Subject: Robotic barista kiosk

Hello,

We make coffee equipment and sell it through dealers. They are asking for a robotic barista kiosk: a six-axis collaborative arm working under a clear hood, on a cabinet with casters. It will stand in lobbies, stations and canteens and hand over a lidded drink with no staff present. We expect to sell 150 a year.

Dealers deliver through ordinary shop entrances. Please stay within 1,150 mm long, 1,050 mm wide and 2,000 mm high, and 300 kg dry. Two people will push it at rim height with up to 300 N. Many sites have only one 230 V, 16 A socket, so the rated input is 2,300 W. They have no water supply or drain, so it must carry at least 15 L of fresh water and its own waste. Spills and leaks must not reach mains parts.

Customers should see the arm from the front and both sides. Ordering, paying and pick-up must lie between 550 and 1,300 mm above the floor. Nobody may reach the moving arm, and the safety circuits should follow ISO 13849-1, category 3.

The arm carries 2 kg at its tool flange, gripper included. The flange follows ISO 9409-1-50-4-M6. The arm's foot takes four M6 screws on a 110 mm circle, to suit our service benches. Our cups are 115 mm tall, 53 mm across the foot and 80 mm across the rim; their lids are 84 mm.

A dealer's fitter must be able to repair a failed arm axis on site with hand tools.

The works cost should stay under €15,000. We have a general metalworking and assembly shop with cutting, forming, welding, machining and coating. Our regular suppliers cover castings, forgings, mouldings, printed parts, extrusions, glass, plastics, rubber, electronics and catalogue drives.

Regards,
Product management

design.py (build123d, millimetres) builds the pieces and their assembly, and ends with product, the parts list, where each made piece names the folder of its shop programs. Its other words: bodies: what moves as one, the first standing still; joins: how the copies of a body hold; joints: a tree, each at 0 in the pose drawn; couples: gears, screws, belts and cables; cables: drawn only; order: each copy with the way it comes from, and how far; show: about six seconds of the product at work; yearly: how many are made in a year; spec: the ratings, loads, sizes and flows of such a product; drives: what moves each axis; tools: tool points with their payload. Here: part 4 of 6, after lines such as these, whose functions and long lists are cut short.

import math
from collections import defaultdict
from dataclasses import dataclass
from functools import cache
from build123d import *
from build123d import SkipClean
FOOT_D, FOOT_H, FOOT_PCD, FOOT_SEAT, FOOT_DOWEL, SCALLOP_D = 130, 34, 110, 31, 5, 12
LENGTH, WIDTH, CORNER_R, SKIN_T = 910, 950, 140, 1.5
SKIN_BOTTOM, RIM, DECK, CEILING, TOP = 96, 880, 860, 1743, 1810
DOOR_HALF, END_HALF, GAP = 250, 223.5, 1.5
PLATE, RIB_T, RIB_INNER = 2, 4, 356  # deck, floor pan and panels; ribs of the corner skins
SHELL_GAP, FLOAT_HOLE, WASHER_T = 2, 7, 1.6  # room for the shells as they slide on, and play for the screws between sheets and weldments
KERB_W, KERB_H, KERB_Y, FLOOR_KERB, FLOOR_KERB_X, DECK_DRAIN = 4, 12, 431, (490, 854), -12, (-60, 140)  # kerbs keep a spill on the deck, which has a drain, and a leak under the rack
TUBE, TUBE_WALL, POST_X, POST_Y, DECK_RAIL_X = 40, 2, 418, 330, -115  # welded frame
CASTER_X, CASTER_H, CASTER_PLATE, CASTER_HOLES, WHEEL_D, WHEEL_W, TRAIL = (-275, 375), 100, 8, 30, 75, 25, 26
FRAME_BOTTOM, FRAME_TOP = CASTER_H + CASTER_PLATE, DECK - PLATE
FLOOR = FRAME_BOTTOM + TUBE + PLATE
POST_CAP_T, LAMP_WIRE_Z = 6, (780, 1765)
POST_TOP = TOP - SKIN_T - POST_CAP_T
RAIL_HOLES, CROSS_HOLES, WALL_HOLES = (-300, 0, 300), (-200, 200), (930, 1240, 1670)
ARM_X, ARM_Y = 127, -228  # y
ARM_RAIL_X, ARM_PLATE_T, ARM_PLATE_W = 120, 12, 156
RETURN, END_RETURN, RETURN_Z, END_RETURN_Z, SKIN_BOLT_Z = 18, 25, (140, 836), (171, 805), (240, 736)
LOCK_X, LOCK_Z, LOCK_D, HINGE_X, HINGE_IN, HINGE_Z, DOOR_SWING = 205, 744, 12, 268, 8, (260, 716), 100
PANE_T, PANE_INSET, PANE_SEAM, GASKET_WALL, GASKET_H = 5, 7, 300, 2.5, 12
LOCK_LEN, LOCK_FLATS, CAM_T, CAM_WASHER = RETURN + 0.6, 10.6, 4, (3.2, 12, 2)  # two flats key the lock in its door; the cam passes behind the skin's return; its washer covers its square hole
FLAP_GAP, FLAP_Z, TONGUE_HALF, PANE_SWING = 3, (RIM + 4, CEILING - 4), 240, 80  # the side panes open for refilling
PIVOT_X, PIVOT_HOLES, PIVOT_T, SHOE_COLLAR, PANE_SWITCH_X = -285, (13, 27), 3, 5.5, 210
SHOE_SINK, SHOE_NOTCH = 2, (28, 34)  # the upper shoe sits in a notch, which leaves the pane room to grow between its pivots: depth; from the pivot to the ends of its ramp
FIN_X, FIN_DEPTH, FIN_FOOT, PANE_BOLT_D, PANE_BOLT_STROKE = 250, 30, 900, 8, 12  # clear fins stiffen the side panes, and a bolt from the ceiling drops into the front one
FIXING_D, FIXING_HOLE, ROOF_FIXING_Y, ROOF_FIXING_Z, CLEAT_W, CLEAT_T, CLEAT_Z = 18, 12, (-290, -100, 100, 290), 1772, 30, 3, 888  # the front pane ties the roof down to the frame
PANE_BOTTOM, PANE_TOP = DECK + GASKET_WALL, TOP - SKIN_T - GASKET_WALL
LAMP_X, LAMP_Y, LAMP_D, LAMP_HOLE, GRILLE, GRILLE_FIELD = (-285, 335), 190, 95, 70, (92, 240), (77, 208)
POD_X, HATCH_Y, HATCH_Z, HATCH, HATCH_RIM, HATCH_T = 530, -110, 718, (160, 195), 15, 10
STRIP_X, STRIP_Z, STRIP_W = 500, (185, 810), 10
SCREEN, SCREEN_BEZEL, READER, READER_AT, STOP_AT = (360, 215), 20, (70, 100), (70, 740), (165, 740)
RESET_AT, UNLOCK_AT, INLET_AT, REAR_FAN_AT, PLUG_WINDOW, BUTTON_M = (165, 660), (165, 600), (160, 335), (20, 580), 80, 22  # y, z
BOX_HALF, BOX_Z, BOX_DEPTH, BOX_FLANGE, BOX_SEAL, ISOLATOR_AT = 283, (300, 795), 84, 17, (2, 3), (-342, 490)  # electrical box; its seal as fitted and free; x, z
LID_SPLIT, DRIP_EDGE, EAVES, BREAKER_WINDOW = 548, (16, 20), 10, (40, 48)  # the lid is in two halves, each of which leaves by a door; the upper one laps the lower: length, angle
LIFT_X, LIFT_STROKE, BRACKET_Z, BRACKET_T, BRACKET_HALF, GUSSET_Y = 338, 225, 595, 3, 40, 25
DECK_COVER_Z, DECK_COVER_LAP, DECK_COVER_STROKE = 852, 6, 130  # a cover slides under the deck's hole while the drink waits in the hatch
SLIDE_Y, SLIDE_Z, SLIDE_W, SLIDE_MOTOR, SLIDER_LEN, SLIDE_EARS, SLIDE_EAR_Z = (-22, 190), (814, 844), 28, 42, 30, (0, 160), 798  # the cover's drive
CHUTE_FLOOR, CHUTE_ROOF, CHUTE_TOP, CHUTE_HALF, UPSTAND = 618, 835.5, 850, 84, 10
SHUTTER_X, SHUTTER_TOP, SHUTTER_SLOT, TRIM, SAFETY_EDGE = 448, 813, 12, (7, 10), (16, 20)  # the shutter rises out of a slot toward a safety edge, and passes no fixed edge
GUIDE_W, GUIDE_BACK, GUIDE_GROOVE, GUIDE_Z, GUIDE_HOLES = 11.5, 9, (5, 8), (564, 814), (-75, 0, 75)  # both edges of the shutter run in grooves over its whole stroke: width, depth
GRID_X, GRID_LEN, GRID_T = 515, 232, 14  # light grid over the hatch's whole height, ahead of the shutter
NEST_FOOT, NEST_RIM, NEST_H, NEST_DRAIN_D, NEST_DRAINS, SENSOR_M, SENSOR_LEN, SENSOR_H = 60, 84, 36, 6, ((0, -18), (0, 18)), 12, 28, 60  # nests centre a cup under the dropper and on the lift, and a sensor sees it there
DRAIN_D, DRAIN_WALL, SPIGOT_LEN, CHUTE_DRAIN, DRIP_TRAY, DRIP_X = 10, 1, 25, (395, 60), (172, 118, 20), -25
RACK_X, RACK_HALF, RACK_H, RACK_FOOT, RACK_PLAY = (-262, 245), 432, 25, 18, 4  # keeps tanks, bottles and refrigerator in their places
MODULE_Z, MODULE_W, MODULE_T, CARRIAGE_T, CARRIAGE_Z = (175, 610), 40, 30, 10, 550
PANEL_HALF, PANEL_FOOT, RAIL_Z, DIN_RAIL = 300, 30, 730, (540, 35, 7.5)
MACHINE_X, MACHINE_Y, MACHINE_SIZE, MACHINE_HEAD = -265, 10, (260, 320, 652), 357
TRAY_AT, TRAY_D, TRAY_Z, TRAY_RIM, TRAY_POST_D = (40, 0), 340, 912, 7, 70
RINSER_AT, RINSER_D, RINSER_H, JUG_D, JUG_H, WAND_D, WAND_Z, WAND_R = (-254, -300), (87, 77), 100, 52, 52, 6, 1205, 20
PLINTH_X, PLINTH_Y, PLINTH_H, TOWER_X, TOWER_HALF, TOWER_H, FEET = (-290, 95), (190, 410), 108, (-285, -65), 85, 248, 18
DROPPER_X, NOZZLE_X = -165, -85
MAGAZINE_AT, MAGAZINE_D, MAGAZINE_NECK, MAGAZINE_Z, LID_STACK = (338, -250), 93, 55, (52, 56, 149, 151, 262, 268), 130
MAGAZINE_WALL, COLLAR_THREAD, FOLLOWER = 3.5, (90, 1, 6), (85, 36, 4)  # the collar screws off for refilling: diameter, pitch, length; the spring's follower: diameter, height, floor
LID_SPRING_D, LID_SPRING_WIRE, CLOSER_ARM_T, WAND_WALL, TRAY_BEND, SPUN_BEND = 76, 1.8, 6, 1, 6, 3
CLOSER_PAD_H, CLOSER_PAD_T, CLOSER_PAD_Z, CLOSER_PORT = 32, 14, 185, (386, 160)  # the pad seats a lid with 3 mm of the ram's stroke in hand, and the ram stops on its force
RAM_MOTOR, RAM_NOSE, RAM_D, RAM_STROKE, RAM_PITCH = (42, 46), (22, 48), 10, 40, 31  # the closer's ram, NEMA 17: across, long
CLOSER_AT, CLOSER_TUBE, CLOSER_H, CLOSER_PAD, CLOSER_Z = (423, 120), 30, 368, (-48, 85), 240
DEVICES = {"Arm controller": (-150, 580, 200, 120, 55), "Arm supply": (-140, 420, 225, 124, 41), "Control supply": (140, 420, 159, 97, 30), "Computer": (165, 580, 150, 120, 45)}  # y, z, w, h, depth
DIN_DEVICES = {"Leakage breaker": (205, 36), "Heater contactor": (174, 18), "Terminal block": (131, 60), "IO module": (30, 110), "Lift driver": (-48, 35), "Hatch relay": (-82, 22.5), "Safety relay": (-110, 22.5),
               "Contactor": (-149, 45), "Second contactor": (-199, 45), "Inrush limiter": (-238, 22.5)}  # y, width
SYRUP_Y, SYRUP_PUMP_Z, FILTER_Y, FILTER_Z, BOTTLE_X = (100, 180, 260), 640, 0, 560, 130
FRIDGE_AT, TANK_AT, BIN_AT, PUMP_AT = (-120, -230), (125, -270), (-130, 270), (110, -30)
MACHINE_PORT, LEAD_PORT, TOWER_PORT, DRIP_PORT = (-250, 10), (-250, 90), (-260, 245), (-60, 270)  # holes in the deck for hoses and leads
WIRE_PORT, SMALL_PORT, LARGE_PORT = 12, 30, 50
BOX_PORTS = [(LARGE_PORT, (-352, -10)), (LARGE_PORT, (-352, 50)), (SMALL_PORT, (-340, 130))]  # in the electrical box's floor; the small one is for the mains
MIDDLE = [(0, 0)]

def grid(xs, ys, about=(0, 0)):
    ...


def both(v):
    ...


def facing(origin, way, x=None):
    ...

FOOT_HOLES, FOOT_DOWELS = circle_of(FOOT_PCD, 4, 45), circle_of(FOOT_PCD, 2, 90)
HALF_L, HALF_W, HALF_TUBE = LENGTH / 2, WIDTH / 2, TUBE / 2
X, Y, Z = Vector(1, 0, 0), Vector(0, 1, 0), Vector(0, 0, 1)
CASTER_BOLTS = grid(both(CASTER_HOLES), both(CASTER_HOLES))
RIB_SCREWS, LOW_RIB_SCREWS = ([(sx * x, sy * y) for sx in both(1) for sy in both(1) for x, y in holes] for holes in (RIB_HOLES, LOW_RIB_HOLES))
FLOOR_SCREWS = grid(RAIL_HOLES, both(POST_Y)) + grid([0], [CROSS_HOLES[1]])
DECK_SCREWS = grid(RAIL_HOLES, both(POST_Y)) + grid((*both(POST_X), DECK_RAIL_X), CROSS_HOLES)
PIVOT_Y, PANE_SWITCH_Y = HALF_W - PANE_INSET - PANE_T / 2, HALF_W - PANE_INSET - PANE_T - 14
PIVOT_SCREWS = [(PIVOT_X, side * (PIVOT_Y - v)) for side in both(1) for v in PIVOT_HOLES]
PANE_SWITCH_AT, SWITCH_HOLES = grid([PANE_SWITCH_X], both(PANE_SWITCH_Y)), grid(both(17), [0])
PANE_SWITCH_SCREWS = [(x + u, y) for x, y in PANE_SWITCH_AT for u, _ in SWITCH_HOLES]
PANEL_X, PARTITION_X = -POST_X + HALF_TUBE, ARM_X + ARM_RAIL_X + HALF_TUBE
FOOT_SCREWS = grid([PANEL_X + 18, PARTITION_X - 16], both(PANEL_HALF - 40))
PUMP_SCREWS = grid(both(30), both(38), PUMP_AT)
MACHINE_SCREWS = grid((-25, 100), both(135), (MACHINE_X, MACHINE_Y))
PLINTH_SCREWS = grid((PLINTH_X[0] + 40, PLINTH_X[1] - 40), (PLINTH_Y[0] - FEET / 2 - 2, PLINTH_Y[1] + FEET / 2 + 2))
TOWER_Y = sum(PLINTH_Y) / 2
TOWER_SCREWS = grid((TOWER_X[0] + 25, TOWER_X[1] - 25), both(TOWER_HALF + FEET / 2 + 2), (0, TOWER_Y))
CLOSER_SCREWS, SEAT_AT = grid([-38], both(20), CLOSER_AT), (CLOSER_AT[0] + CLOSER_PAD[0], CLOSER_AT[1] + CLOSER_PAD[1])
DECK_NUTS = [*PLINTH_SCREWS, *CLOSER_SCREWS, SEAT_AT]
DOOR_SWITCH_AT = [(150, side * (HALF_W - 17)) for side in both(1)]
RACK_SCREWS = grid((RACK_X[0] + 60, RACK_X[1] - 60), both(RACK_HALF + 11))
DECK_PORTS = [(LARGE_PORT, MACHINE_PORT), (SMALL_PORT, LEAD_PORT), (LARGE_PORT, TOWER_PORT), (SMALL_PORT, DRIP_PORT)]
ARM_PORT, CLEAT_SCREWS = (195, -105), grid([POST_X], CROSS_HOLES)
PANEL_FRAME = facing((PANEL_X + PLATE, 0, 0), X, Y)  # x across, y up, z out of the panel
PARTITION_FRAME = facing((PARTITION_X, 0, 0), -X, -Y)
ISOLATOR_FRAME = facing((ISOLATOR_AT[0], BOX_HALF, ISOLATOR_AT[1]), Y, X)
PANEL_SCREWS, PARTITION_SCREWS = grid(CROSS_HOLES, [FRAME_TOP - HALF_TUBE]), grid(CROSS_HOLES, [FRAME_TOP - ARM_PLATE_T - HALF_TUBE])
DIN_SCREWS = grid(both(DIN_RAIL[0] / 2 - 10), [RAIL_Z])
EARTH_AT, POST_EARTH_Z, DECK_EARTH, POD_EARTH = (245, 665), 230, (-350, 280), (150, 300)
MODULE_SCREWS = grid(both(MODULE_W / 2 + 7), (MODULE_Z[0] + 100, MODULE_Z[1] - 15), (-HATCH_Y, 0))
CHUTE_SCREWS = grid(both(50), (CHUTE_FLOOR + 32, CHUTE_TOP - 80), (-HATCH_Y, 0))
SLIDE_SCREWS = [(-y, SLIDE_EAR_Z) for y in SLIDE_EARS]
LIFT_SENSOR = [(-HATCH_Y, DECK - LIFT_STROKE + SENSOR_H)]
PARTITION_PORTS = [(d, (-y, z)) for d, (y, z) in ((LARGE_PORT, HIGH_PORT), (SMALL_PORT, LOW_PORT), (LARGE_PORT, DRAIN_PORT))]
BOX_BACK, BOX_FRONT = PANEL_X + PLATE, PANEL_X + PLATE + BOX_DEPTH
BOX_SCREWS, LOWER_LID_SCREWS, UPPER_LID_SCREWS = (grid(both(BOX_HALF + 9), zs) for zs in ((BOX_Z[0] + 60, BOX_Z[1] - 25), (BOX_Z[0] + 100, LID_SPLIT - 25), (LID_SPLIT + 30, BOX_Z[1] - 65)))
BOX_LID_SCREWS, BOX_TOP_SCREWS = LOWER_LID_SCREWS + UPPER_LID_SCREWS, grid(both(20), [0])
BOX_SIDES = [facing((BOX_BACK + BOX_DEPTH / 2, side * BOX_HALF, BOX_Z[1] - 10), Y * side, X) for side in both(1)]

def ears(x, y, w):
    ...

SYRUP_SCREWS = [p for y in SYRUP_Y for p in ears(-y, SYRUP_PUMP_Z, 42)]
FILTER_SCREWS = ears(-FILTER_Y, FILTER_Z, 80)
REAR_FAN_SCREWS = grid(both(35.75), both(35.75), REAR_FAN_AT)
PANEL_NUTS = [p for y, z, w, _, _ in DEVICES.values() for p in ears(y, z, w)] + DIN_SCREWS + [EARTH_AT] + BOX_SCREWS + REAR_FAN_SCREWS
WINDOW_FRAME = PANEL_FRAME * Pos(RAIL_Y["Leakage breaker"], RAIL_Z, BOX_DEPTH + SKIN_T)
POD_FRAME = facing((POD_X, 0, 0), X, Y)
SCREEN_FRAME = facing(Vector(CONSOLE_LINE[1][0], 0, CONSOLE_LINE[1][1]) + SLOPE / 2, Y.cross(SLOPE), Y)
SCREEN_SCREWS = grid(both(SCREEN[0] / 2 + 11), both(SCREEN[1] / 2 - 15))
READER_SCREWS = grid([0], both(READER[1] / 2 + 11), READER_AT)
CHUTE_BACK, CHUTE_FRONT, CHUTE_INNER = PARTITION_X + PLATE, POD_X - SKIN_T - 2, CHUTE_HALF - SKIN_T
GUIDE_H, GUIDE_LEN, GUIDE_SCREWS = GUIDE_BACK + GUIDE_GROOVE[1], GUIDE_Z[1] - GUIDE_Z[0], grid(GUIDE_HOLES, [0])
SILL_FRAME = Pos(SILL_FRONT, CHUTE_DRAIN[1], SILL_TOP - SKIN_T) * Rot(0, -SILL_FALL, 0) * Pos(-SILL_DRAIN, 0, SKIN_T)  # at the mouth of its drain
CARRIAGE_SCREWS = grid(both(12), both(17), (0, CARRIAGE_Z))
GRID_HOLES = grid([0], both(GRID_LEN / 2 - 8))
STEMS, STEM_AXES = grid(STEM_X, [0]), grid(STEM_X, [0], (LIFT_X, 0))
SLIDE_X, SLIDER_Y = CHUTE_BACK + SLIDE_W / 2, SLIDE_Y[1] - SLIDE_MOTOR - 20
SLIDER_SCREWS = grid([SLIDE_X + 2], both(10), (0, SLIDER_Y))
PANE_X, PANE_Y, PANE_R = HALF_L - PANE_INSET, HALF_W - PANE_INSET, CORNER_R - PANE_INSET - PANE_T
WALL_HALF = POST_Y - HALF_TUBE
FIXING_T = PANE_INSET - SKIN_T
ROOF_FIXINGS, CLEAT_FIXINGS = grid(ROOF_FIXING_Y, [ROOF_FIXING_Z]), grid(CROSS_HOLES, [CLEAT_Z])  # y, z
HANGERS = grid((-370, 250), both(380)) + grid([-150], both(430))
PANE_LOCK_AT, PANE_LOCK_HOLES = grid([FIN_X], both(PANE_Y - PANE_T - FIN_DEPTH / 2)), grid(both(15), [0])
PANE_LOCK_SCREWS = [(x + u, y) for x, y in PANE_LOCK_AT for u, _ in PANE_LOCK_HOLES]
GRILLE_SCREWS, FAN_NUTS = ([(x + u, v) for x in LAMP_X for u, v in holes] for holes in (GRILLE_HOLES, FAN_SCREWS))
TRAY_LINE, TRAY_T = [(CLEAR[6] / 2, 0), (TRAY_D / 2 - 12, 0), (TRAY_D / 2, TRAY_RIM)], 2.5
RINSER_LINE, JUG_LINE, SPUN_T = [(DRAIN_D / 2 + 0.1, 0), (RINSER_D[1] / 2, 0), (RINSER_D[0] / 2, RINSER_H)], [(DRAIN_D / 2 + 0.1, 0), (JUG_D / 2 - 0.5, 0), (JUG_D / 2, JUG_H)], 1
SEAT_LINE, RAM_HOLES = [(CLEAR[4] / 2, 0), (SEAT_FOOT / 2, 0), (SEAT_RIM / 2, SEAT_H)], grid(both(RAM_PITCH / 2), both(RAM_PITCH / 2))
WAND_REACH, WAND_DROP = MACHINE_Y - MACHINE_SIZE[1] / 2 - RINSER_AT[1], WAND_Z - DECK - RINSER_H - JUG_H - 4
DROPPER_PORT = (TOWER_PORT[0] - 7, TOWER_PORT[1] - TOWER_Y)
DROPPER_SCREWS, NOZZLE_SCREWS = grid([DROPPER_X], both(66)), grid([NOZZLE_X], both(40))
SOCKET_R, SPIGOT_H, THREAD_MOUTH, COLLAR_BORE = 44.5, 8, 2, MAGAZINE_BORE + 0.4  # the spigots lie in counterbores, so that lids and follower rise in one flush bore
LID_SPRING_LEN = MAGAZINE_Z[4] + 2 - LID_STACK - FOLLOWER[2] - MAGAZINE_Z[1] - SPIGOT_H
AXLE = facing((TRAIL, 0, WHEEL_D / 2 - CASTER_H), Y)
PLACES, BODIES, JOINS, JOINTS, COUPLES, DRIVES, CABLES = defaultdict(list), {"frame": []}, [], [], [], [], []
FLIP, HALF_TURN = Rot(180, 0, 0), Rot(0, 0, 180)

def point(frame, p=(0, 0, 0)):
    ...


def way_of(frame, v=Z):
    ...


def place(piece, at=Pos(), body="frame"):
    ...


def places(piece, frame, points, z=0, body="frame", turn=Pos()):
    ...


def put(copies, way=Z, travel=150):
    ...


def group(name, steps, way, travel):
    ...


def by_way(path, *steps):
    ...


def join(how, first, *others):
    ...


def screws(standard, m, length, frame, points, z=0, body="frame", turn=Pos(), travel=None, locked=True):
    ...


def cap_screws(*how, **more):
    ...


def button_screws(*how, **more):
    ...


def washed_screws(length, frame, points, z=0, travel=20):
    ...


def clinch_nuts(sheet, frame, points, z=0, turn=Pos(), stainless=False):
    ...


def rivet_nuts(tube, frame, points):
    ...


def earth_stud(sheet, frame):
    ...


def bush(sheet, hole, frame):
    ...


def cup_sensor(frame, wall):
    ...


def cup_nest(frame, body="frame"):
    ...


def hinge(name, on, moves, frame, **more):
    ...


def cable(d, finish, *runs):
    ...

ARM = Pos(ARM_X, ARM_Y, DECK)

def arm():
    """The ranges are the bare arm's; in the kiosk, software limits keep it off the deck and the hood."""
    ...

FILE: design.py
def frame_weldment():
    along_x = lambda y, z: facing((0, y, z), X, Y)
    along_y = lambda x, z, side: facing((x, 0, z), -Y * side, X * side)
    low, high = FRAME_BOTTOM + HALF_TUBE, FRAME_TOP - HALF_TUBE
    rear, front = places("Rear post", Pos(), grid([-POST_X], both(POST_Y))), places("Front post", Pos(), grid([POST_X], both(POST_Y)))
    sides = {(side, z): place("Side rail", along_x(side * POST_Y, z)) for z in (low, high) for side in both(1)}
    steps = [put(rear[0]), put([sides[-1, low], sides[-1, high]], X), put(front[0], X)]
    cross = [place("Cross rail", along_y(x, z, 1)) for x, z in grid(both(POST_X), (low, high)) + [(0, low), (DECK_RAIL_X, high)]]
    arm_rails = [place("Arm rail", along_y(ARM_X + x, high - ARM_PLATE_T, 1)) for x in both(ARM_RAIL_X)]
    steps += [put(cross + arm_rails, Y), put([sides[1, low], sides[1, high]], Y), put([rear[1], front[1]], Y)]
    for k, side in enumerate(both(1)):
        join("weld", rear[k], sides[side, low], sides[side, high], *cross[:2])
        join("weld", front[k], sides[side, low], sides[side, high], *cross[2:4])
        join("weld", sides[side, low], cross[4])
        join("weld", sides[side, high], cross[5], *arm_rails)
    plates = [join("weld", place("Caster plate", Pos(x, y, CASTER_H)), sides[y // POST_Y, low]) for x, y in CASTERS]
    caps = [join("weld", place("Post cap", Pos(-POST_X, y, POST_TOP)), post) for y, post in zip(both(POST_Y), rear)]
    seat = join("weld", place("Arm plate", ARM * Pos(0, 0, -PLATE)), *arm_rails)
    steps += [put(plates, -Z, 30), put([*caps, seat], Z, 30), earth_stud(rear[1], facing((PANEL_X, POST_Y, POST_EARTH_Z), X)), earth_stud(front[1], facing((POST_X, WALL_HALF, POD_EARTH[1]), -Y))]
    steps += [rivet_nuts(rail, Pos(0, side * POST_Y, z + HALF_TUBE), grid(RAIL_HOLES, [0])) for (side, z), rail in sides.items()] + [rivet_nuts(cross[4], Pos(0, 0, low + HALF_TUBE), FLOOR_SCREWS[-1:])]
    steps += [rivet_nuts(rail, Pos(x, 0, FRAME_TOP), grid([0], CROSS_HOLES)) for x, rail in zip((*both(POST_X), DECK_RAIL_X), cross[1::2])]
    steps += [rivet_nuts(cross[1], PANEL_FRAME * Pos(0, 0, -PLATE), PANEL_SCREWS), rivet_nuts(arm_rails[1], PARTITION_FRAME * Rot(0, 180, 0), PARTITION_SCREWS)]
    return steps + [rivet_nuts(post, facing((-POST_X, side * WALL_HALF, 0), -Y * side, Z), grid(WALL_HOLES, [0])) for side, post in zip(both(1), rear)]


CASTERS, CASTER_TURN = grid(CASTER_X, both(POST_Y)), (215, 215, 255, 255)


def casters():
    steps = []
    for k, ((x, y), angle) in enumerate(zip(CASTERS, CASTER_TURN), 1):
        at, fork, wheel = Pos(x, y, CASTER_H), f"caster {k}", f"wheel {k}"
        turned_at = at * Rot(0, 0, angle)
        steps += [put([place("Caster top", at), place("Caster fork", turned_at, fork), place("Caster wheel", turned_at * AXLE, wheel)], -Z, 30), button_screws(6, 10, at, CASTER_BOLTS, -3, turn=FLIP, travel=11)]
        hinge(fork, "frame", fork, at * Pos(0, 0, -10))
        hinge(wheel, fork, wheel, turned_at * AXLE)
    return steps


def post_bushes(z):
    return [bush(f"Rear post-{k}", WIRE_PORT, facing((PANEL_X, y, z), X)) for k, y in enumerate(both(POST_Y), 1)]


def electrical_box():
    """It is built and wired on the bench, and goes in as one unit."""
    panel, rail, wall = place("Electrical panel", PANEL_FRAME), place("DIN rail", PANEL_FRAME * Pos(0, RAIL_Z)), place("Box wall")
    steps = [put(panel), clinch_nuts(panel, PANEL_FRAME, PANEL_NUTS, -PLATE, FLIP), put(rail, X, 20), button_screws(4, 8, PANEL_FRAME, DIN_SCREWS, 1)]
    for name, (y, z, w, _, _) in DEVICES.items():
        steps += [put(place(name, PANEL_FRAME * Pos(y, z)), X, 20), button_screws(4, 8, PANEL_FRAME, ears(y, z, w), 2)]
    for name, (y, _) in DIN_DEVICES.items():
        steps += [put(join("snap", place(name, PANEL_FRAME * Pos(y, RAIL_Z)), rail), X, 20)]
    steps += [put(place("Earth lug", PANEL_FRAME * Pos(*EARTH_AT)), X, 20), button_screws(4, 8, PANEL_FRAME, [EARTH_AT], 1), put(places("Fan", PANEL_FRAME, [REAR_FAN_AT]), X, 30), cap_screws(4, 30, PANEL_FRAME, REAR_FAN_SCREWS, 25),
              put(places("Mains inlet", PANEL_FRAME, [INLET_AT], -PLATE, turn=FLIP), -X, 50), put(places("Panel nut", PANEL_FRAME, [INLET_AT]), X, 50)]
    fitting = [put(wall), clinch_nuts(wall, PANEL_FRAME, BOX_LID_SCREWS, BOX_DEPTH - SKIN_T, FLIP), *(bush(wall, d, Pos(*at, BOX_Z[0] + SKIN_T)) for d, at in BOX_PORTS),
               *(clinch_nuts(wall, side, BOX_TOP_SCREWS, -SKIN_T, FLIP) for side in BOX_SIDES), put(place("Isolator", ISOLATOR_FRAME), Y, 50), put(places("Panel nut", ISOLATOR_FRAME, MIDDLE, -SKIN_T, turn=FLIP), -Y, 50)]
    steps += group("box wall", fitting, X, 100) + [button_screws(4, 8, PANEL_FRAME, BOX_SCREWS, SKIN_T)]
    top = place("Box top")
    return steps + group("box top", [put(top), put(join("glue", place("Box seal"), top), -X, 10)], X, 100) + [button_screws(4, 8, side, BOX_TOP_SCREWS, SKIN_T) for side in BOX_SIDES]


def box_lid():
    """Each half comes forward to the doors' opening, and leaves by the left one at a height between its hinges."""
    lower, lid, ahead = place("Lower box lid", PANEL_FRAME * Pos(0, 0, BOX_DEPTH)), place("Box lid"), 3 - DOOR_HALF - BOX_FRONT
    return [{"put": [lower], "path": [[ahead, 0, 0], [0, 800, 0]]}, button_screws(4, 8, PANEL_FRAME, LOWER_LID_SCREWS, BOX_DEPTH + SKIN_T),
            {"group": "box lid", "steps": [put(lid), put(join("snap", place("Breaker window", WINDOW_FRAME), lid), X, 10)]},
            {"put": ["@box lid"], "path": [[6, 0, 0], [0, 0, BOX_Z[0] - LID_SPLIT + 10], [ahead - 6, 0, 0], [0, 800, 0]]}, button_screws(4, 8, PANEL_FRAME, UPPER_LID_SCREWS, BOX_DEPTH + SKIN_T)]


LIFT_TOP = Pos(LIFT_X, HATCH_Y, DECK)


def cup_lift():
    lift, ahead = Pos(0, HATCH_Y), facing((CHUTE_BACK, HATCH_Y, 0), X, Y)
    floor, sill, roof, sides = place("Chute floor", lift), place("Chute sill", lift), place("Chute roof", lift), places("Chute side", lift, grid([0], both(CHUTE_HALF - SKIN_T / 2)))
    for side in sides:
        join("weld", side, floor, sill, roof)
    drains = [put(join("weld", place("Chute drain", lift * at), pan), way_of(at, -Z), 30) for pan, at in ((floor, Pos(*CHUTE_DRAIN, CHUTE_FLOOR + SKIN_T)), (sill, SILL_FRAME))]
    wipers = places("Rod wiper", lift, STEM_AXES, CHUTE_FLOOR + SKIN_T)
    join("snap", floor, *wipers)
    fitting = [put(sides[0]), put([floor, sill, roof], Y, 20), put(sides[1], Y, 20), *drains, put(wipers, Z, 15), put(join("glue", place("Safety edge", lift * Pos(SHUTTER_X, 0, CHUTE_ROOF)), roof), -Z, 30)]
    fitting += [put(join("glue", place("Sill seal", lift), sill), X, 10)]
    for side in both(1):
        at = facing((SHUTTER_X, HATCH_Y + side * CHUTE_INNER, sum(GUIDE_Z) / 2), -Y * side, Z)
        fitting += [put(place("Shutter guide", at), -Z, GUIDE_LEN), button_screws(4, 10, at, GUIDE_SCREWS, -SKIN_T, turn=FLIP)]
        at = facing((GRID_X, HATCH_Y + side * CHUTE_HALF, HATCH_Z), Y * side, X)
        lower, upper = (button_screws(4, 8, at, [hole], -SKIN_T, turn=FLIP) for hole in GRID_HOLES[::-side])
        fitting += [put(place("Light grid", at), Y * side, 20), *by_way([[0, -side * 15, 0], [0, 0, -80]], lower), *by_way([[0, -side * 15, 0], [40, 0, 0]], upper)]
    steps = [{"group": "chute", "steps": fitting}, {"put": ["@chute"], "path": [[0, 0, -45], [300, 0, 0]]}, button_screws(4, 8, PARTITION_FRAME, CHUTE_SCREWS, -PLATE - SKIN_T, turn=FLIP)]
    steps += cup_sensor(PARTITION_FRAME * Pos(*LIFT_SENSOR[0], -PLATE - SKIN_T) * FLIP, PLATE + SKIN_T)
    module, carriage = place("Lift module", ahead), place("Lift carriage", ahead, "lift")
    steps += [{"put": [module, carriage], "path": [[0, 0, -15], [300, 0, 0]]}, button_screws(4, 8, PARTITION_FRAME, MODULE_SCREWS, -PLATE - 4, turn=FLIP)]
    bracket, gussets = place("Lift bracket", lift, "lift"), places("Lift gusset", lift, grid([0], both(GUSSET_Y)), body="lift")
    join("weld", bracket, *gussets)
    trim = join("glue", place("Shutter trim", lift * Pos(SHUTTER_X, 0, SHUTTER_TOP), "lift"), bracket)
    steps += [{"group": "lift bracket", "steps": [put(bracket), put(gussets, -Z, 80), put(trim, Z, 15)]}, {"put": ["@lift bracket"], "path": [[0, 0, -255], [250, 0, 0]]}, button_screws(4, 10, ahead, CARRIAGE_SCREWS, MODULE_T + CARRIAGE_T + BRACKET_T, "lift")]
    steps += [put(places("Lift stem", lift, STEM_AXES, BRACKET_Z + BRACKET_T, "lift"), Z, 280), button_screws(6, 12, lift, STEM_AXES, BRACKET_Z, "lift", FLIP)]
    steps += [put(place("Lift platform", LIFT_TOP, "lift"), Z, 20)]
    JOINTS.append({"name": "lift", "type": "slide", "on": "frame", "moves": "lift", "at": point(ahead, (0, CARRIAGE_Z, MODULE_T)), "axis": [0, 0, 1], "range": [-LIFT_STROKE, 0]})
    DRIVES.append({"joint": "lift", "by": [module, carriage], "rated": 150, "peak": 200, "speed": 200, "brake": True})
    return steps + [screws("ISO10642", 6, 16, LIFT_TOP, STEMS, 0, "lift"), *cup_nest(LIFT_TOP, "lift")]


def deck_cover():
    """With the shutter it makes an airlock: it shuts the deck's hole once the lift is down."""
    unit = [place("Cover slide"), place("Cover carriage", body="deck cover")]
    JOINTS.append({"name": "deck cover", "type": "slide", "on": "frame", "moves": "deck cover", "at": [SLIDE_X, SLIDER_Y, SLIDE_Z[1]], "axis": [0, -1, 0], "range": [0, DECK_COVER_STROKE], "after": {"lift": -LIFT_STROKE}})
    DRIVES.append({"joint": "deck cover", "by": unit, "rated": 15, "peak": 25, "speed": 150})
    return [put(unit, X, 60), button_screws(4, 8, PARTITION_FRAME, SLIDE_SCREWS, -PLATE - 4, turn=FLIP), put(place("Deck cover", body="deck cover"), Z, 20), button_screws(4, 8, Pos(), SLIDER_SCREWS, DECK_COVER_Z + PLATE, "deck cover")]


def cabinet_inside():
    floor, on_floor = place("Floor pan", Pos(0, 0, FLOOR)), Pos(0, 0, FLOOR)
    steps = [{"group": "floor", "steps": [put(floor), clinch_nuts(floor, on_floor, FOOT_SCREWS + PUMP_SCREWS + RACK_SCREWS, -PLATE, FLIP, stainless=True), clinch_nuts(floor, on_floor, LOW_RIB_SCREWS, stainless=True)]}, {"put": ["@floor"], "path": [[0, 0, 4], [0, -900, 0]]}]
    steps += [*post_bushes(LAMP_WIRE_Z[0]), *washed_screws(12, on_floor, FLOOR_SCREWS), {"put": [join("glue", place("Floor kerb", on_floor), floor)], "path": [[0, 0, 5], [0, -950, 0]]}]
    steps += [{"put": [place("Tank rack", on_floor)], "path": [[0, 0, KERB_H + 2], [0, -950, 0]]}, button_screws(4, 8, on_floor, RACK_SCREWS, SKIN_T)]
    steps += [{"group": "electrics", "steps": electrical_box()}, {"put": ["@electrics"], "path": [[20, 0, 0], [0, 0, 750]]}, *washed_screws(12, PANEL_FRAME, PANEL_SCREWS)]
    partition = place("Partition", PARTITION_FRAME)
    steps += [{"group": "partition", "steps": [put(partition), clinch_nuts(partition, PARTITION_FRAME, MODULE_SCREWS + CHUTE_SCREWS + SLIDE_SCREWS), clinch_nuts(partition, PARTITION_FRAME, SYRUP_SCREWS + FILTER_SCREWS, -PLATE, FLIP)]}]
    steps += [{"put": ["@partition"], "path": [[40, 0, 0], [0, 0, 750]]}, *washed_screws(12, PARTITION_FRAME * Rot(0, 180, 0), PARTITION_SCREWS, PLATE), button_screws(4, 8, on_floor, FOOT_SCREWS, PLATE)]
    steps += [bush(partition, hole, PARTITION_FRAME * Pos(*at)) for hole, at in PARTITION_PORTS] + cup_lift() + deck_cover()
    steps += [put(place("Water pump", on_floor * Pos(*PUMP_AT)), Z, 750), button_screws(4, 8, on_floor, PUMP_SCREWS, 4, travel=750)]
    steps += [put(places("Syrup pump", PARTITION_FRAME, [(-y, SYRUP_PUMP_Z) for y in SYRUP_Y]), -X, 100), button_screws(4, 8, PARTITION_FRAME, SYRUP_SCREWS, 2)]
    steps += [put(place("Water filter", PARTITION_FRAME * Pos(-FILTER_Y, FILTER_Z)), -X, 100), button_screws(4, 8, PARTITION_FRAME, FILTER_SCREWS, 2, travel=150)]
    standing = [("Refrigerator", FRIDGE_AT), ("Water tank", TANK_AT), ("Waste tank", BIN_AT), *(("Syrup bottle", (BOTTLE_X, y)) for y in SYRUP_Y)]
    return steps, [{"put": [join("rests", place(piece, on_floor * Pos(*at)), floor)], "path": [[0, 0, RACK_H + 5], [0, math.copysign(600, at[1]), 0]]} for piece, at in standing]

def deck_and_stations():
    top, rail_top = Pos(0, 0, DECK), ARM * Pos(0, 0, -PLATE)
    deck, dowels = place("Deck", top), places("Foot dowel", rail_top, FOOT_DOWELS, -8)
    join("press", "Arm plate-1", *dowels)
    steps = [put(dowels, Z, 20)]
    rinser = top * Pos(*RINSER_AT)
    stand, jug = join("weld", place("Jug stand", rinser * Pos(0, 0, RINSER_H) * FLIP), deck), place("Jug", rinser * Pos(0, 0, RINSER_H))
    drain = join("weld", place("Rinser drain", rinser), stand, jug)
    switches = places("Door switch", top, DOOR_SWITCH_AT, -PLATE)
    join("glue", deck, *switches)
    magazine = top * Pos(*MAGAZINE_AT)
    foot = place("Magazine foot", magazine)
    steps += group("deck", [put(deck), put(join("weld", place("Chute drain", top * Pos(*DECK_DRAIN)), deck), -Z, 30), *group("rinser", [put(drain), put(stand, Z, 140), put(jug, Z, 20)], Z, 50), put([place("Tray post", top * Pos(*TRAY_AT)), foot]), button_screws(6, 12, top, [TRAY_AT, MAGAZINE_AT], -PLATE, turn=FLIP), put(switches, -Z, 20),
                            clinch_nuts(deck, top, DECK_NUTS, -PLATE, FLIP, stainless=True), earth_stud(deck, top * Pos(*DECK_EARTH, -PLATE) * FLIP), bush(deck, WIRE_PORT, top * Pos(*CLOSER_PORT, -PLATE) * FLIP),
                            put(places("Pane switch", top, PANE_SWITCH_AT), Z, 20), button_screws(4, 8, top, PANE_SWITCH_SCREWS, -PLATE, turn=FLIP),
                            *(bush(deck, d, top * Pos(*at, -PLATE) * FLIP) for d, at in DECK_PORTS)], Z, 1000)
    steps += washed_screws(12, top, [at for at in DECK_SCREWS if at not in CLEAT_SCREWS]) + [put(places("Pane cleat", top, CLEAT_SCREWS), Z, 20), *washed_screws(16, top, CLEAT_SCREWS, CLEAT_T, 50)]
    steps += [{"put": [join("glue", place("Post seal", top * Pos(-POST_X, y)), deck, f"Rear post-{k}")], "in_place": "poured"} for k, y in enumerate(both(POST_Y), 1)]
    plinth, plinth_top = place("Plinth", top), top * Pos(0, 0, PLINTH_H)
    steps += group("plinth", [put(plinth), bush(plinth, SMALL_PORT, plinth_top * Pos(*TOWER_PORT)), clinch_nuts(plinth, plinth_top, [*TOWER_SCREWS, (DROPPER_X, TOWER_Y)], -SKIN_T, FLIP)], Z, 150) + [button_screws(4, 8, top, PLINTH_SCREWS, SKIN_T)]
    machine = place("Coffee machine", top * Pos(MACHINE_X, MACHINE_Y))
    steps += [put(machine), button_screws(6, 12, top, MACHINE_SCREWS, -PLATE, turn=FLIP, travel=70), *box_lid()]
    steps += [put(join("crimp", place("Steam wand", Pos(RINSER_AT[0], RINSER_AT[1] + WAND_REACH, WAND_Z)), machine), -Y, 40)]  # by the ferrule of a compression fitting; it purges into the jug, which drains to the waste tank
    tray = Pos(*TRAY_AT, TRAY_Z)
    steps += [put(place("Tray", tray)), button_screws(6, 12, tray, MIDDLE, TRAY_T)]

    tower = plinth_top * Pos(0, TOWER_Y)
    steps += [*cup_nest(tower * Pos(DROPPER_X, 0)), put(join("rests", place("Drip tray", tower * Pos(DRIP_X, 0)), plinth), Z, 60)]
    roof = tower * Pos(0, 0, TOWER_H)
    sides, lid = [place("Tower side", tower * Pos(sum(TOWER_X) / 2, 0) * turn) for turn in (Pos(), HALF_TURN)], place("Tower top", roof)
    join("weld", lid, *sides)
    steps += group("dispenser", [put(lid), put(sides, -Z, 20), bush(lid, WIRE_PORT, roof * Pos(*DROPPER_PORT)), put(place("Cup dropper", roof * Pos(DROPPER_X, 0))), button_screws(4, 8, roof, DROPPER_SCREWS, -SKIN_T, turn=FLIP),
                                 put(place("Syrup nozzles", roof * Pos(NOZZLE_X, 0, -SKIN_T)), -Z, 250), button_screws(4, 8, roof, NOZZLE_SCREWS), *cup_sensor(tower * facing((sum(TOWER_X) / 2, TOWER_HALF - SKIN_T, SENSOR_H), -Y), SKIN_T)], Z, 150)
    steps += [button_screws(4, 8, plinth_top, TOWER_SCREWS, SKIN_T), put(join("rests", place("Paper cup", LIFT_TOP * Pos(0, 0, SPUN_T), "lift"), "Cup nest-1"))]

    stack = [place(piece, magazine) for piece in ("Magazine tube", "Magazine coupling", "Magazine sleeve")]
    join("glue", stack[0], foot, stack[1])
    join("glue", stack[2], stack[1])
    floor = MAGAZINE_Z[1] + SPIGOT_H
    follower, lids = place("Lid follower", magazine * Pos(0, 0, floor + LID_SPRING_LEN)), place("Lid stack", magazine * Pos(0, 0, floor + LID_SPRING_LEN + FOLLOWER[2]))
    steps += [put(name, Z, 300) for name in (*stack, place("Lid spring", magazine * Pos(0, 0, floor)), follower, join("rests", lids, follower), place("Magazine collar", magazine, "collar"))]
    turns = (THREAD_MOUTH + COLLAR_THREAD[2]) / COLLAR_THREAD[1]
    JOINTS.append({"name": "collar", "type": "screw", "on": "frame", "moves": "collar", "at": point(magazine, (0, 0, MAGAZINE_Z[4])), "axis": [0, 0, 1], "pitch": COLLAR_THREAD[1], "range": [0, 360 * turns], "comes_out": True})

    closer = top * Pos(*CLOSER_AT)
    column, parts = place("Closer column", closer), [place("Closer foot", closer), place("Closer cap", closer), place("Closer arm", closer * Pos(0, 0, CLOSER_Z))]
    join("weld", column, *parts)
    seat, pad, motor = (top * Pos(*SEAT_AT, z) for z in (0, CLOSER_PAD_Z, CLOSER_Z + CLOSER_ARM_T))
    ram = [place("Closer actuator", motor), place("Closer ram", pad, "closer")]  # it presses the lid on, and the force returns through the cup's wall, the seat, the deck and the column
    JOINTS.append({"name": "closer", "type": "slide", "on": "frame", "moves": "closer", "at": point(motor), "axis": [0, 0, -1], "range": [0, RAM_STROKE]})
    DRIVES.append({"joint": "closer", "by": ram, "rated": 80, "peak": 100, "speed": 40})
    steps += [put(place("Closer seat", seat), Z, 50), button_screws(4, 8, seat, MIDDLE, SPUN_T, travel=50)]
    steps += group("lid closer", [put(column), put(parts[0], -Z, 20), put(parts[1], Z, 20), put(parts[2], Y, 20), put(ram, Z, 130),
                                  cap_screws(3, 10, motor, RAM_HOLES, -CLOSER_ARM_T, turn=FLIP, travel=70), put(place("Closer pad", pad, "closer"), -Z, 40)], Z, 150)
    return steps + [button_screws(4, 8, top, CLOSER_SCREWS, RIB_T)]


BOLT_X = HALF_L - END_RETURN + 9


def door(sy, skin):
    """A door with its hinges and lock, on the rear skin of that side."""
    body, inward = "right door" if sy < 0 else "left door", Y * -sy
    cam, lock = body.replace("door", "lock"), facing((LOCK_X, sy * HALF_W, LOCK_Z), inward, X)
    pins = [Pos(-HINGE_X, sy * (HALF_W - HINGE_IN), z) * (Pos() if sy < 0 else FLIP) for z in HINGE_Z]
    leaves, necks = [place("Hinge leaf", pin) for pin in pins], [place("Hinge neck", pin, body) for pin in pins]
    leaf = place("Door right" if sy < 0 else "Door left", body=body)
    stiffener = place("Door stiffener", facing((0, sy * (HALF_W - SKIN_T), (SKIN_BOTTOM + RIM) / 2), X * -sy, -Z), body)
    join("weld", skin, *leaves)
    join("weld", leaf, stiffener, *necks)
    barrel = [place("Lock body", lock, body), place("Lock barrel", lock, cam)]
    magnet = join("glue", place("Door magnet", Pos(DOOR_SWITCH_AT[0][0], sy * (HALF_W - SKIN_T), FRAME_TOP) * (Pos() if sy < 0 else HALF_TURN), body), leaf)
    hinge(body, "frame", body, pins[0] * FLIP, range=[0, DOOR_SWING], after={cam: 90})
    hinge(cam, body, cam, lock, range=[0, 90], holds_by=barrel)  # the lock's wafers hold it once the key is out
    return [*(put(list(pair), inward, 60) for pair in zip(leaves, necks)), put(leaf, -inward, 60), put(stiffener, inward, 30), put(magnet, inward, 30), put(barrel, -inward, 30),
            put(place("Lock nut", lock * Pos(0, 0, SKIN_T), body), inward, 30), put(place("Lock cam", lock, cam), inward, 30),
            put(place("Cam washer", lock * Pos(0, 0, LOCK_LEN + CAM_T), cam), inward, 30), button_screws(3, 10, lock, MIDDLE, LOCK_LEN + CAM_T + CAM_WASHER[2], cam)]


def corner(piece, at, sx, sy):
    skin = place(piece, at)
    turn = (HALF_TURN if sx < 0 else Pos()) * (Pos(0, 0, RIB_T) * FLIP if sx * sy < 0 else Pos())
    ribs = [place("Skin rib", Pos(0, 0, z) * turn) for z in (FLOOR - PLATE - RIB_T, FRAME_TOP - RIB_T)]
    join("weld", skin, *ribs)
    steps = [put(skin), put(ribs, Y * -sy, 130), *(door(sy, skin) if sx < 0 else [])]
    steps += [clinch_nuts(skin, facing((sx * BOLT_X, sy * (END_HALF + GAP + SKIN_T), 0), Y * sy, Z), grid(SKIN_BOLT_Z, [0]))]
    return group(skin, steps, Y * sy, 60) + [button_screws(4, 8, facing((sx * BOLT_X, sy * END_HALF, 0), -Y * sy, Z), grid(SKIN_BOLT_Z, [0]))]


def pod():
    cheeks = [place("Cheek", Pos(0, y)) for y in both(END_HALF + SKIN_T / 2)]
    front, face, rear = place("Pod face"), place("Console face"), place("Console back")
    for cheek in cheeks:
        join("weld", cheek, front, face, rear)
    strips = [join("glue", place("Light strip", facing((STRIP_X, side * (END_HALF + SKIN_T), sum(STRIP_Z) / 2), Y * side, X)), cheek) for side, cheek in zip(both(1), cheeks)]
    return [*group("console face", [put(face), clinch_nuts(face, SCREEN_FRAME, SCREEN_SCREWS, -SKIN_T, FLIP)], Z, 30), put([front, rear], Y, 30), put(cheeks[0], -Y, 30), put(cheeks[1], Y, 30),
            clinch_nuts(front, POD_FRAME, READER_SCREWS, -SKIN_T, FLIP), put(place("Touch screen", SCREEN_FRAME), way_of(SCREEN_FRAME), 30), button_screws(4, 8, SCREEN_FRAME, SCREEN_SCREWS, 2.5),
            put(place("Payment reader", POD_FRAME * Pos(*READER_AT)), X, 50), button_screws(4, 8, POD_FRAME, READER_SCREWS, 2.5),
            put([place("Stop button", POD_FRAME * Pos(*STOP_AT)), place("Reset switch", POD_FRAME * Pos(*RESET_AT)), place("Unlock switch", POD_FRAME * Pos(*UNLOCK_AT))], X, 50), put(places("Panel nut", POD_FRAME, [STOP_AT, RESET_AT, UNLOCK_AT], -SKIN_T, turn=FLIP), -X, 50),
            put(join("glue", place("Hatch frame", POD_FRAME * Pos(HATCH_Y, HATCH_Z)), front), X, 20), put(strips[0], -Y, 20), put(strips[1], Y, 20), earth_stud(front, POD_FRAME * Pos(*POD_EARTH, -SKIN_T) * FLIP)]


def shells():
    """The cabinet's skin is bolted up in two shells. They slide onto the frame from its ends a little low, and their ribs' screws draw them up."""
    rear = [put(place("Rear panel", HALF_TURN)), *corner("Rear skin right", HALF_TURN, -1, -1), *corner("Rear skin left", HALF_TURN, -1, 1)]
    front = pod() + corner("Front skin", Pos(), 1, 1) + corner("Front skin", Pos(0, 0, SKIN_BOTTOM + RIM) * FLIP, 1, -1)
    steps = []
    for name, fitting, way in (("rear shell", rear, -760), ("front shell", front, 300)):
        steps += [{"group": name, "steps": fitting}, {"put": ["@" + name], "path": [[0, 0, -SHELL_GAP], [way, 0, 0]]}]
    return steps + washed_screws(8, Pos(), RIB_SCREWS, DECK, travel=70) + washed_screws(10, Pos(0, 0, FLOOR - PLATE - RIB_T) * FLIP, LOW_RIB_SCREWS, travel=70)


def pivots(z):
    return [place("Pane pivot", Pos(PIVOT_X, side * PIVOT_Y, z) * (HALF_TURN if side > 0 else Pos())) for side in both(1)]


def side_pane(sy, switch):
    """It swings out on two pivots once the cabinet's door under it is open and its bolt is drawn."""
    side = "right" if sy < 0 else "left"
    body, at = f"{side} pane", Pos(0, sy * PIVOT_Y)
    pane, ends = place("Side pane", at, body), [at * Pos(PIVOT_X, 0, z) * turn for z, turn in ((FLAP_Z[0], Pos()), (FLAP_Z[1] - SHOE_SINK, FLIP))]
    shoes = [join("clamp", place("Pane shoe", end, body), pane) for end in ends]
    magnet = join("glue", place("Door magnet", at * Pos(PANE_SWITCH_X, -sy * PANE_T / 2, RIM) * (Pos() if sy < 0 else HALF_TURN), body), pane)
    hinge(body, "frame", body, ends[0] * (FLIP if sy < 0 else Pos()), range=[0, PANE_SWING], after={f"{side} lock": 90, f"{side} door": DOOR_SWING, f"{side} bolt": PANE_BOLT_STROKE}, holds_by=[switch, magnet])
    fins = places("Pane fin", at, grid(both(FIN_X), [-sy * PANE_T / 2]), body=body, turn=Rot(0, 0, -90 * sy))
    join("glue", pane, *fins)  # acrylic cement
    return group(body, [put(pane), put(fins, Y * -sy, 20), put(shoes[0], -Z, 20), put(shoes[1], Z, 20), put(magnet, Y * -sy, 10)], Z, 40)


def pane_locks():
    steps = []
    for body, at in zip(("right bolt", "left bolt"), PANE_LOCK_AT):
        frame = Pos(*at, CEILING + PLATE)
        unit = [place("Pane lock", frame), place("Pane bolt", frame, body)]
        JOINTS.append({"name": body, "type": "slide", "on": "frame", "moves": body, "at": point(frame), "axis": [0, 0, 1], "range": [0, PANE_BOLT_STROKE]})
        DRIVES.append({"joint": body, "by": unit, "rated": 8, "peak": 15, "speed": 200})
        steps += [put(unit, Z, 30)]
    return steps + [button_screws(4, 8, Pos(0, 0, CEILING), PANE_LOCK_SCREWS, turn=FLIP)]


def hood():
    middle, lower = Pos(0, 0, (PANE_BOTTOM + PANE_TOP) / 2), [join("glue", place("Pane channel", Pos(0, 0, DECK) * turn), "Deck-1") for turn in (Pos(), HALF_TURN)]
    panes = [place("Front pane", middle), place("Corner pane", middle * HALF_TURN), place("Corner pane", middle * Rot(0, 180, 0))]
    join("glue", lower[0], panes[0])  # silicone
    join("glue", lower[1], *panes[1:])
    kerbs = [join("glue", place("Deck kerb", Pos(0, 0, DECK) * turn), "Deck-1") for turn in (Pos(), HALF_TURN)]  # with the channels they close a rim round the deck
    steps = [put(lower, Z, 1000), put(kerbs, Z, 1000), put(place("Rear wall", HALF_TURN), Z, 1000), *post_bushes(LAMP_WIRE_Z[1]), put(pivots(DECK), Z, 30), button_screws(4, 10, Pos(0, 0, DECK), PIVOT_SCREWS, PIVOT_T)]
    steps += [button_screws(4, 12, facing((-POST_X, side * (WALL_HALF - SKIN_T), 0), -Y * side, Z), grid(WALL_HOLES, [0])) for side in both(1)]
    outside, inside = facing((PANE_X, 0, 0), X, Y), facing((PANE_X - PANE_T, 0, 0), -X, -Y)
    high, low = places("Pane fixing", outside, ROOF_FIXINGS), places("Pane fixing", inside, CLEAT_FIXINGS)
    join("snap", panes[0], *high, *low)
    steps += group("front pane", [put(panes[0]), put(high, X, 10), put(low, -X, 10)], Z, 1000)
    steps += by_way([[-18, 0, 0], [0, 70, 0], [0, 0, 1000]], *washed_screws(12, inside, CLEAT_FIXINGS, FIXING_T + CLEAT_T)) + [put(panes[1:], Z, 1000)]
    steps += side_pane(-1, "Pane switch-1") + side_pane(1, "Pane switch-2")
    top, below, above = Pos(0, 0, TOP), Pos(0, 0, CEILING), Pos(0, 0, CEILING + PLATE)
    lid, rims, ceiling = place("Roof top", top), [place("Roof rim"), place("Roof rim", HALF_TURN)], place("Ceiling", below)
    join("weld", lid, *rims)
    join("weld", *rims)
    upper = [join("glue", place("Pane channel", top * Pos(0, 0, -SKIN_T) * turn * FLIP), lid) for turn in (Pos(), HALF_TURN)]
    lamps = places("Downlight", below, grid(LAMP_X, both(LAMP_Y)))
    join("snap", ceiling, *lamps)
    fitting = [put(ceiling), clinch_nuts(ceiling, above, GRILLE_SCREWS), clinch_nuts(ceiling, below, FAN_NUTS, turn=FLIP), put(lamps, -Z, 40), put(places("Fan", above, grid(LAMP_X, [0])), Z, 30), cap_screws(4, 30, above, FAN_NUTS, 25),
               put(places("Grille", below, grid(LAMP_X, [0])), -Z, 20), put(places("Grille frame", below, grid(LAMP_X, [0]), -2 * SKIN_T), -Z, 20), button_screws(4, 10, below, GRILLE_SCREWS, -3 * SKIN_T, turn=FLIP),
               put(places("Hanger", above, HANGERS), Z, 20), button_screws(4, 8, below, HANGERS, turn=FLIP),
               put(pivots(CEILING + PLATE), Z, 30), button_screws(4, 10, below, PIVOT_SCREWS, turn=FLIP), put(places("Nut", above, PIVOT_SCREWS, PIVOT_T), Z, 10), *pane_locks()]
    roof = [put(lid), put(rims[0], Y, 30), put(rims[1], -Y, 30), put(upper, -Z, 80), *group("ceiling", fitting, -Z, 80), button_screws(4, 8, top, HANGERS)]
    return steps + group("roof", roof, Z, 90) + [button_screws(6, 10, top, grid([-POST_X], both(POST_Y))), button_screws(4, 10, outside, ROOF_FIXINGS, PANE_INSET)]


ORDER = frame_weldment() + casters()
INSIDE, STOCKING = cabinet_inside()
ARM_STEPS, SOCKET_AT = arm()
ORDER += INSIDE + deck_and_stations() + group("arm", ARM_STEPS, Z, 60) + [*(step for x, y in FOOT_HOLES for step in by_way([[0, 0, 50], [round(x / 4), round(y / 4), 0], [round(x / 2), 0, 0], [0, -400, 0]], cap_screws(6, 45, ARM, [(x, y)], FOOT_SEAT))), {"put": [join("press", place("Arm plug", SOCKET_AT), "Arm socket-1")], "path": [[20, 0, 0], [0, 0, 20], [0, -300, 0]]}]  # the plug latches in its socket
ORDER += [put(join("snap", place("Arm grommet", Pos(*ARM_PORT, DECK)), "Deck-1"), Z, 15)] + STOCKING + shells() + hood()

# Supply rails
#   230 V 16 A: inlet, isolator, leakage breaker, terminal block, all in the electrical box; from there the coffee machine (6.5 A) through both poles of the heater contactor, the refrigerator (0.5 A) and both supplies; earth by studs to the electrical panel, frame, deck and pod; the skins have it from the deck, and the doors from their hinges
#   48 V 12.5 A, limited by the arm supply: inrush limiter (4.8 A at switch-on), second contactor and contactor in series, arm controller, arm plug (15 A), then from drive board to drive board through the joints' tubes on two pairs of 0.5 mm2 (2 x 6.5 A), beside the CAN pair, which the controller and the tool port module terminate
#     all six joints at rated torque and full speed give 302 W, and take 548 W (11.4 A) with their brakes and the gripper; 8.3 A of that leave the base's board; the arm controller caps the whole 48 V draw at 480 W (10 A)
#   24 V 8 A: control supply, then the computer, IO module, hatch relay, safety relay with the contactors' coils, lamps and fans (3.9 A) and the pane locks (0.5 A, only while the drives are off); the tool port module makes 24 V 1 A for the gripper
#   24 V for the drives, through a second pole of both contactors: lift driver, the IO module's outputs for the pumps and the cup dropper, and past the hatch relay the deck cover's slide and the closer's ram; no pump runs while the lift does (3.4 A at most)
# Drivers and inputs
#   each joint's motor (9 A amplitude, 6.3 A rms at most, on two contacts a phase) and brake: that joint's drive board, by three orange wires and two red ones; both encoder rings: the reader, which plugs into the board's underside
#   each board keeps its joint's count of turns in flash, and the brake holds the joint while the power is off
#   gripper: tool port module, by the M8 socket on the tool body; lift motor with its encoder and brake: lift driver
#   water pump, syrup pumps, cup dropper, downlights, fans and light strips: outputs of the IO module; both floats, the refrigerator's milk level sensor and both cup sensors: its inputs; the gripper's encoder tells whether it holds a cup or a lid
#   deck cover's slide and closer's ram: their own drivers, which take commands from the IO module and report their encoders' positions to it over RS-485
#   touch screen, payment reader, coffee machine, IO module and arm controller: the computer
#   stop button, door switches, pane switches, the pane locks' contacts and the unlock key's break contacts: both channels of the safety relay; it halts arm and lift at once, and 0.3 s later drops all three contactors, which cuts every drive, pump and heater, shuts the coffee machine's valves and lets the brakes fall in
#   reset key: in series with a mirror contact of each contactor, so that one welded contact bars the next start (category 3 to ISO 13849-1)
#   pane locks' solenoids: the unlock key's make contact alone, fed through the other mirror contact of each contactor; a stop or a power cut leaves the bolts thrown. To start: shut the panes, turn the unlock key back, and the springs throw the bolts and close their contacts; then turn the reset key
#   light grid and safety edge: hatch relay, which stops the lift through its driver's safe stop input and the arm through the controller's, and cuts the supply of the deck cover and the ram, for as long as a hand is in the hatch
def lead(d, finish, *corners):
    cable(d, finish, ("frame", Pos(), corners))


def pair(finish, *corners):
    """A wire and its return, side by side."""
    for colour, shift in zip((finish, "black plastic"), both(Vector(0.6, 0.6, 0.6))):
        lead(1.4, colour, *(Vector(corner) + shift for corner in corners))


LANE_X, LANE_Y, LANE_PITCH, AISLE_X, LOOP_Z = -367, (-22, -9, 2, 38, 50, 62, 44), 10, -130, 220  # the leads' places in the box's two large bushes
RISER_X = -185  # the coffee machine's leads rise here, clear of the way of the box's lids


def from_box(row, column, level, rail_y=None, side=None):
    """A lead's corners from its unit down through the box's floor and, past a drip loop, up the aisle between the tanks. It starts under the rail, at rail_y, or on a unit's side at (y, z)."""
    x, y, loop, aisle, top = LANE_X + LANE_PITCH * column, LANE_Y[row], LOOP_Z + LANE_PITCH * column, AISLE_X - LANE_PITCH * column, RAIL_Z - (42 if column < 3 else 22)
    start = [(x, *side), (x, y, side[1])] if side else [(x, y, top)] if rail_y is None else [(x, rail_y, top), (x, rail_y, 668 + 8 * row), (x, y, 640 + 8 * row)]
    return start + ([(x, y, loop), (aisle, y, loop), (aisle, y, level)] if level > loop else [(x, y, level)])
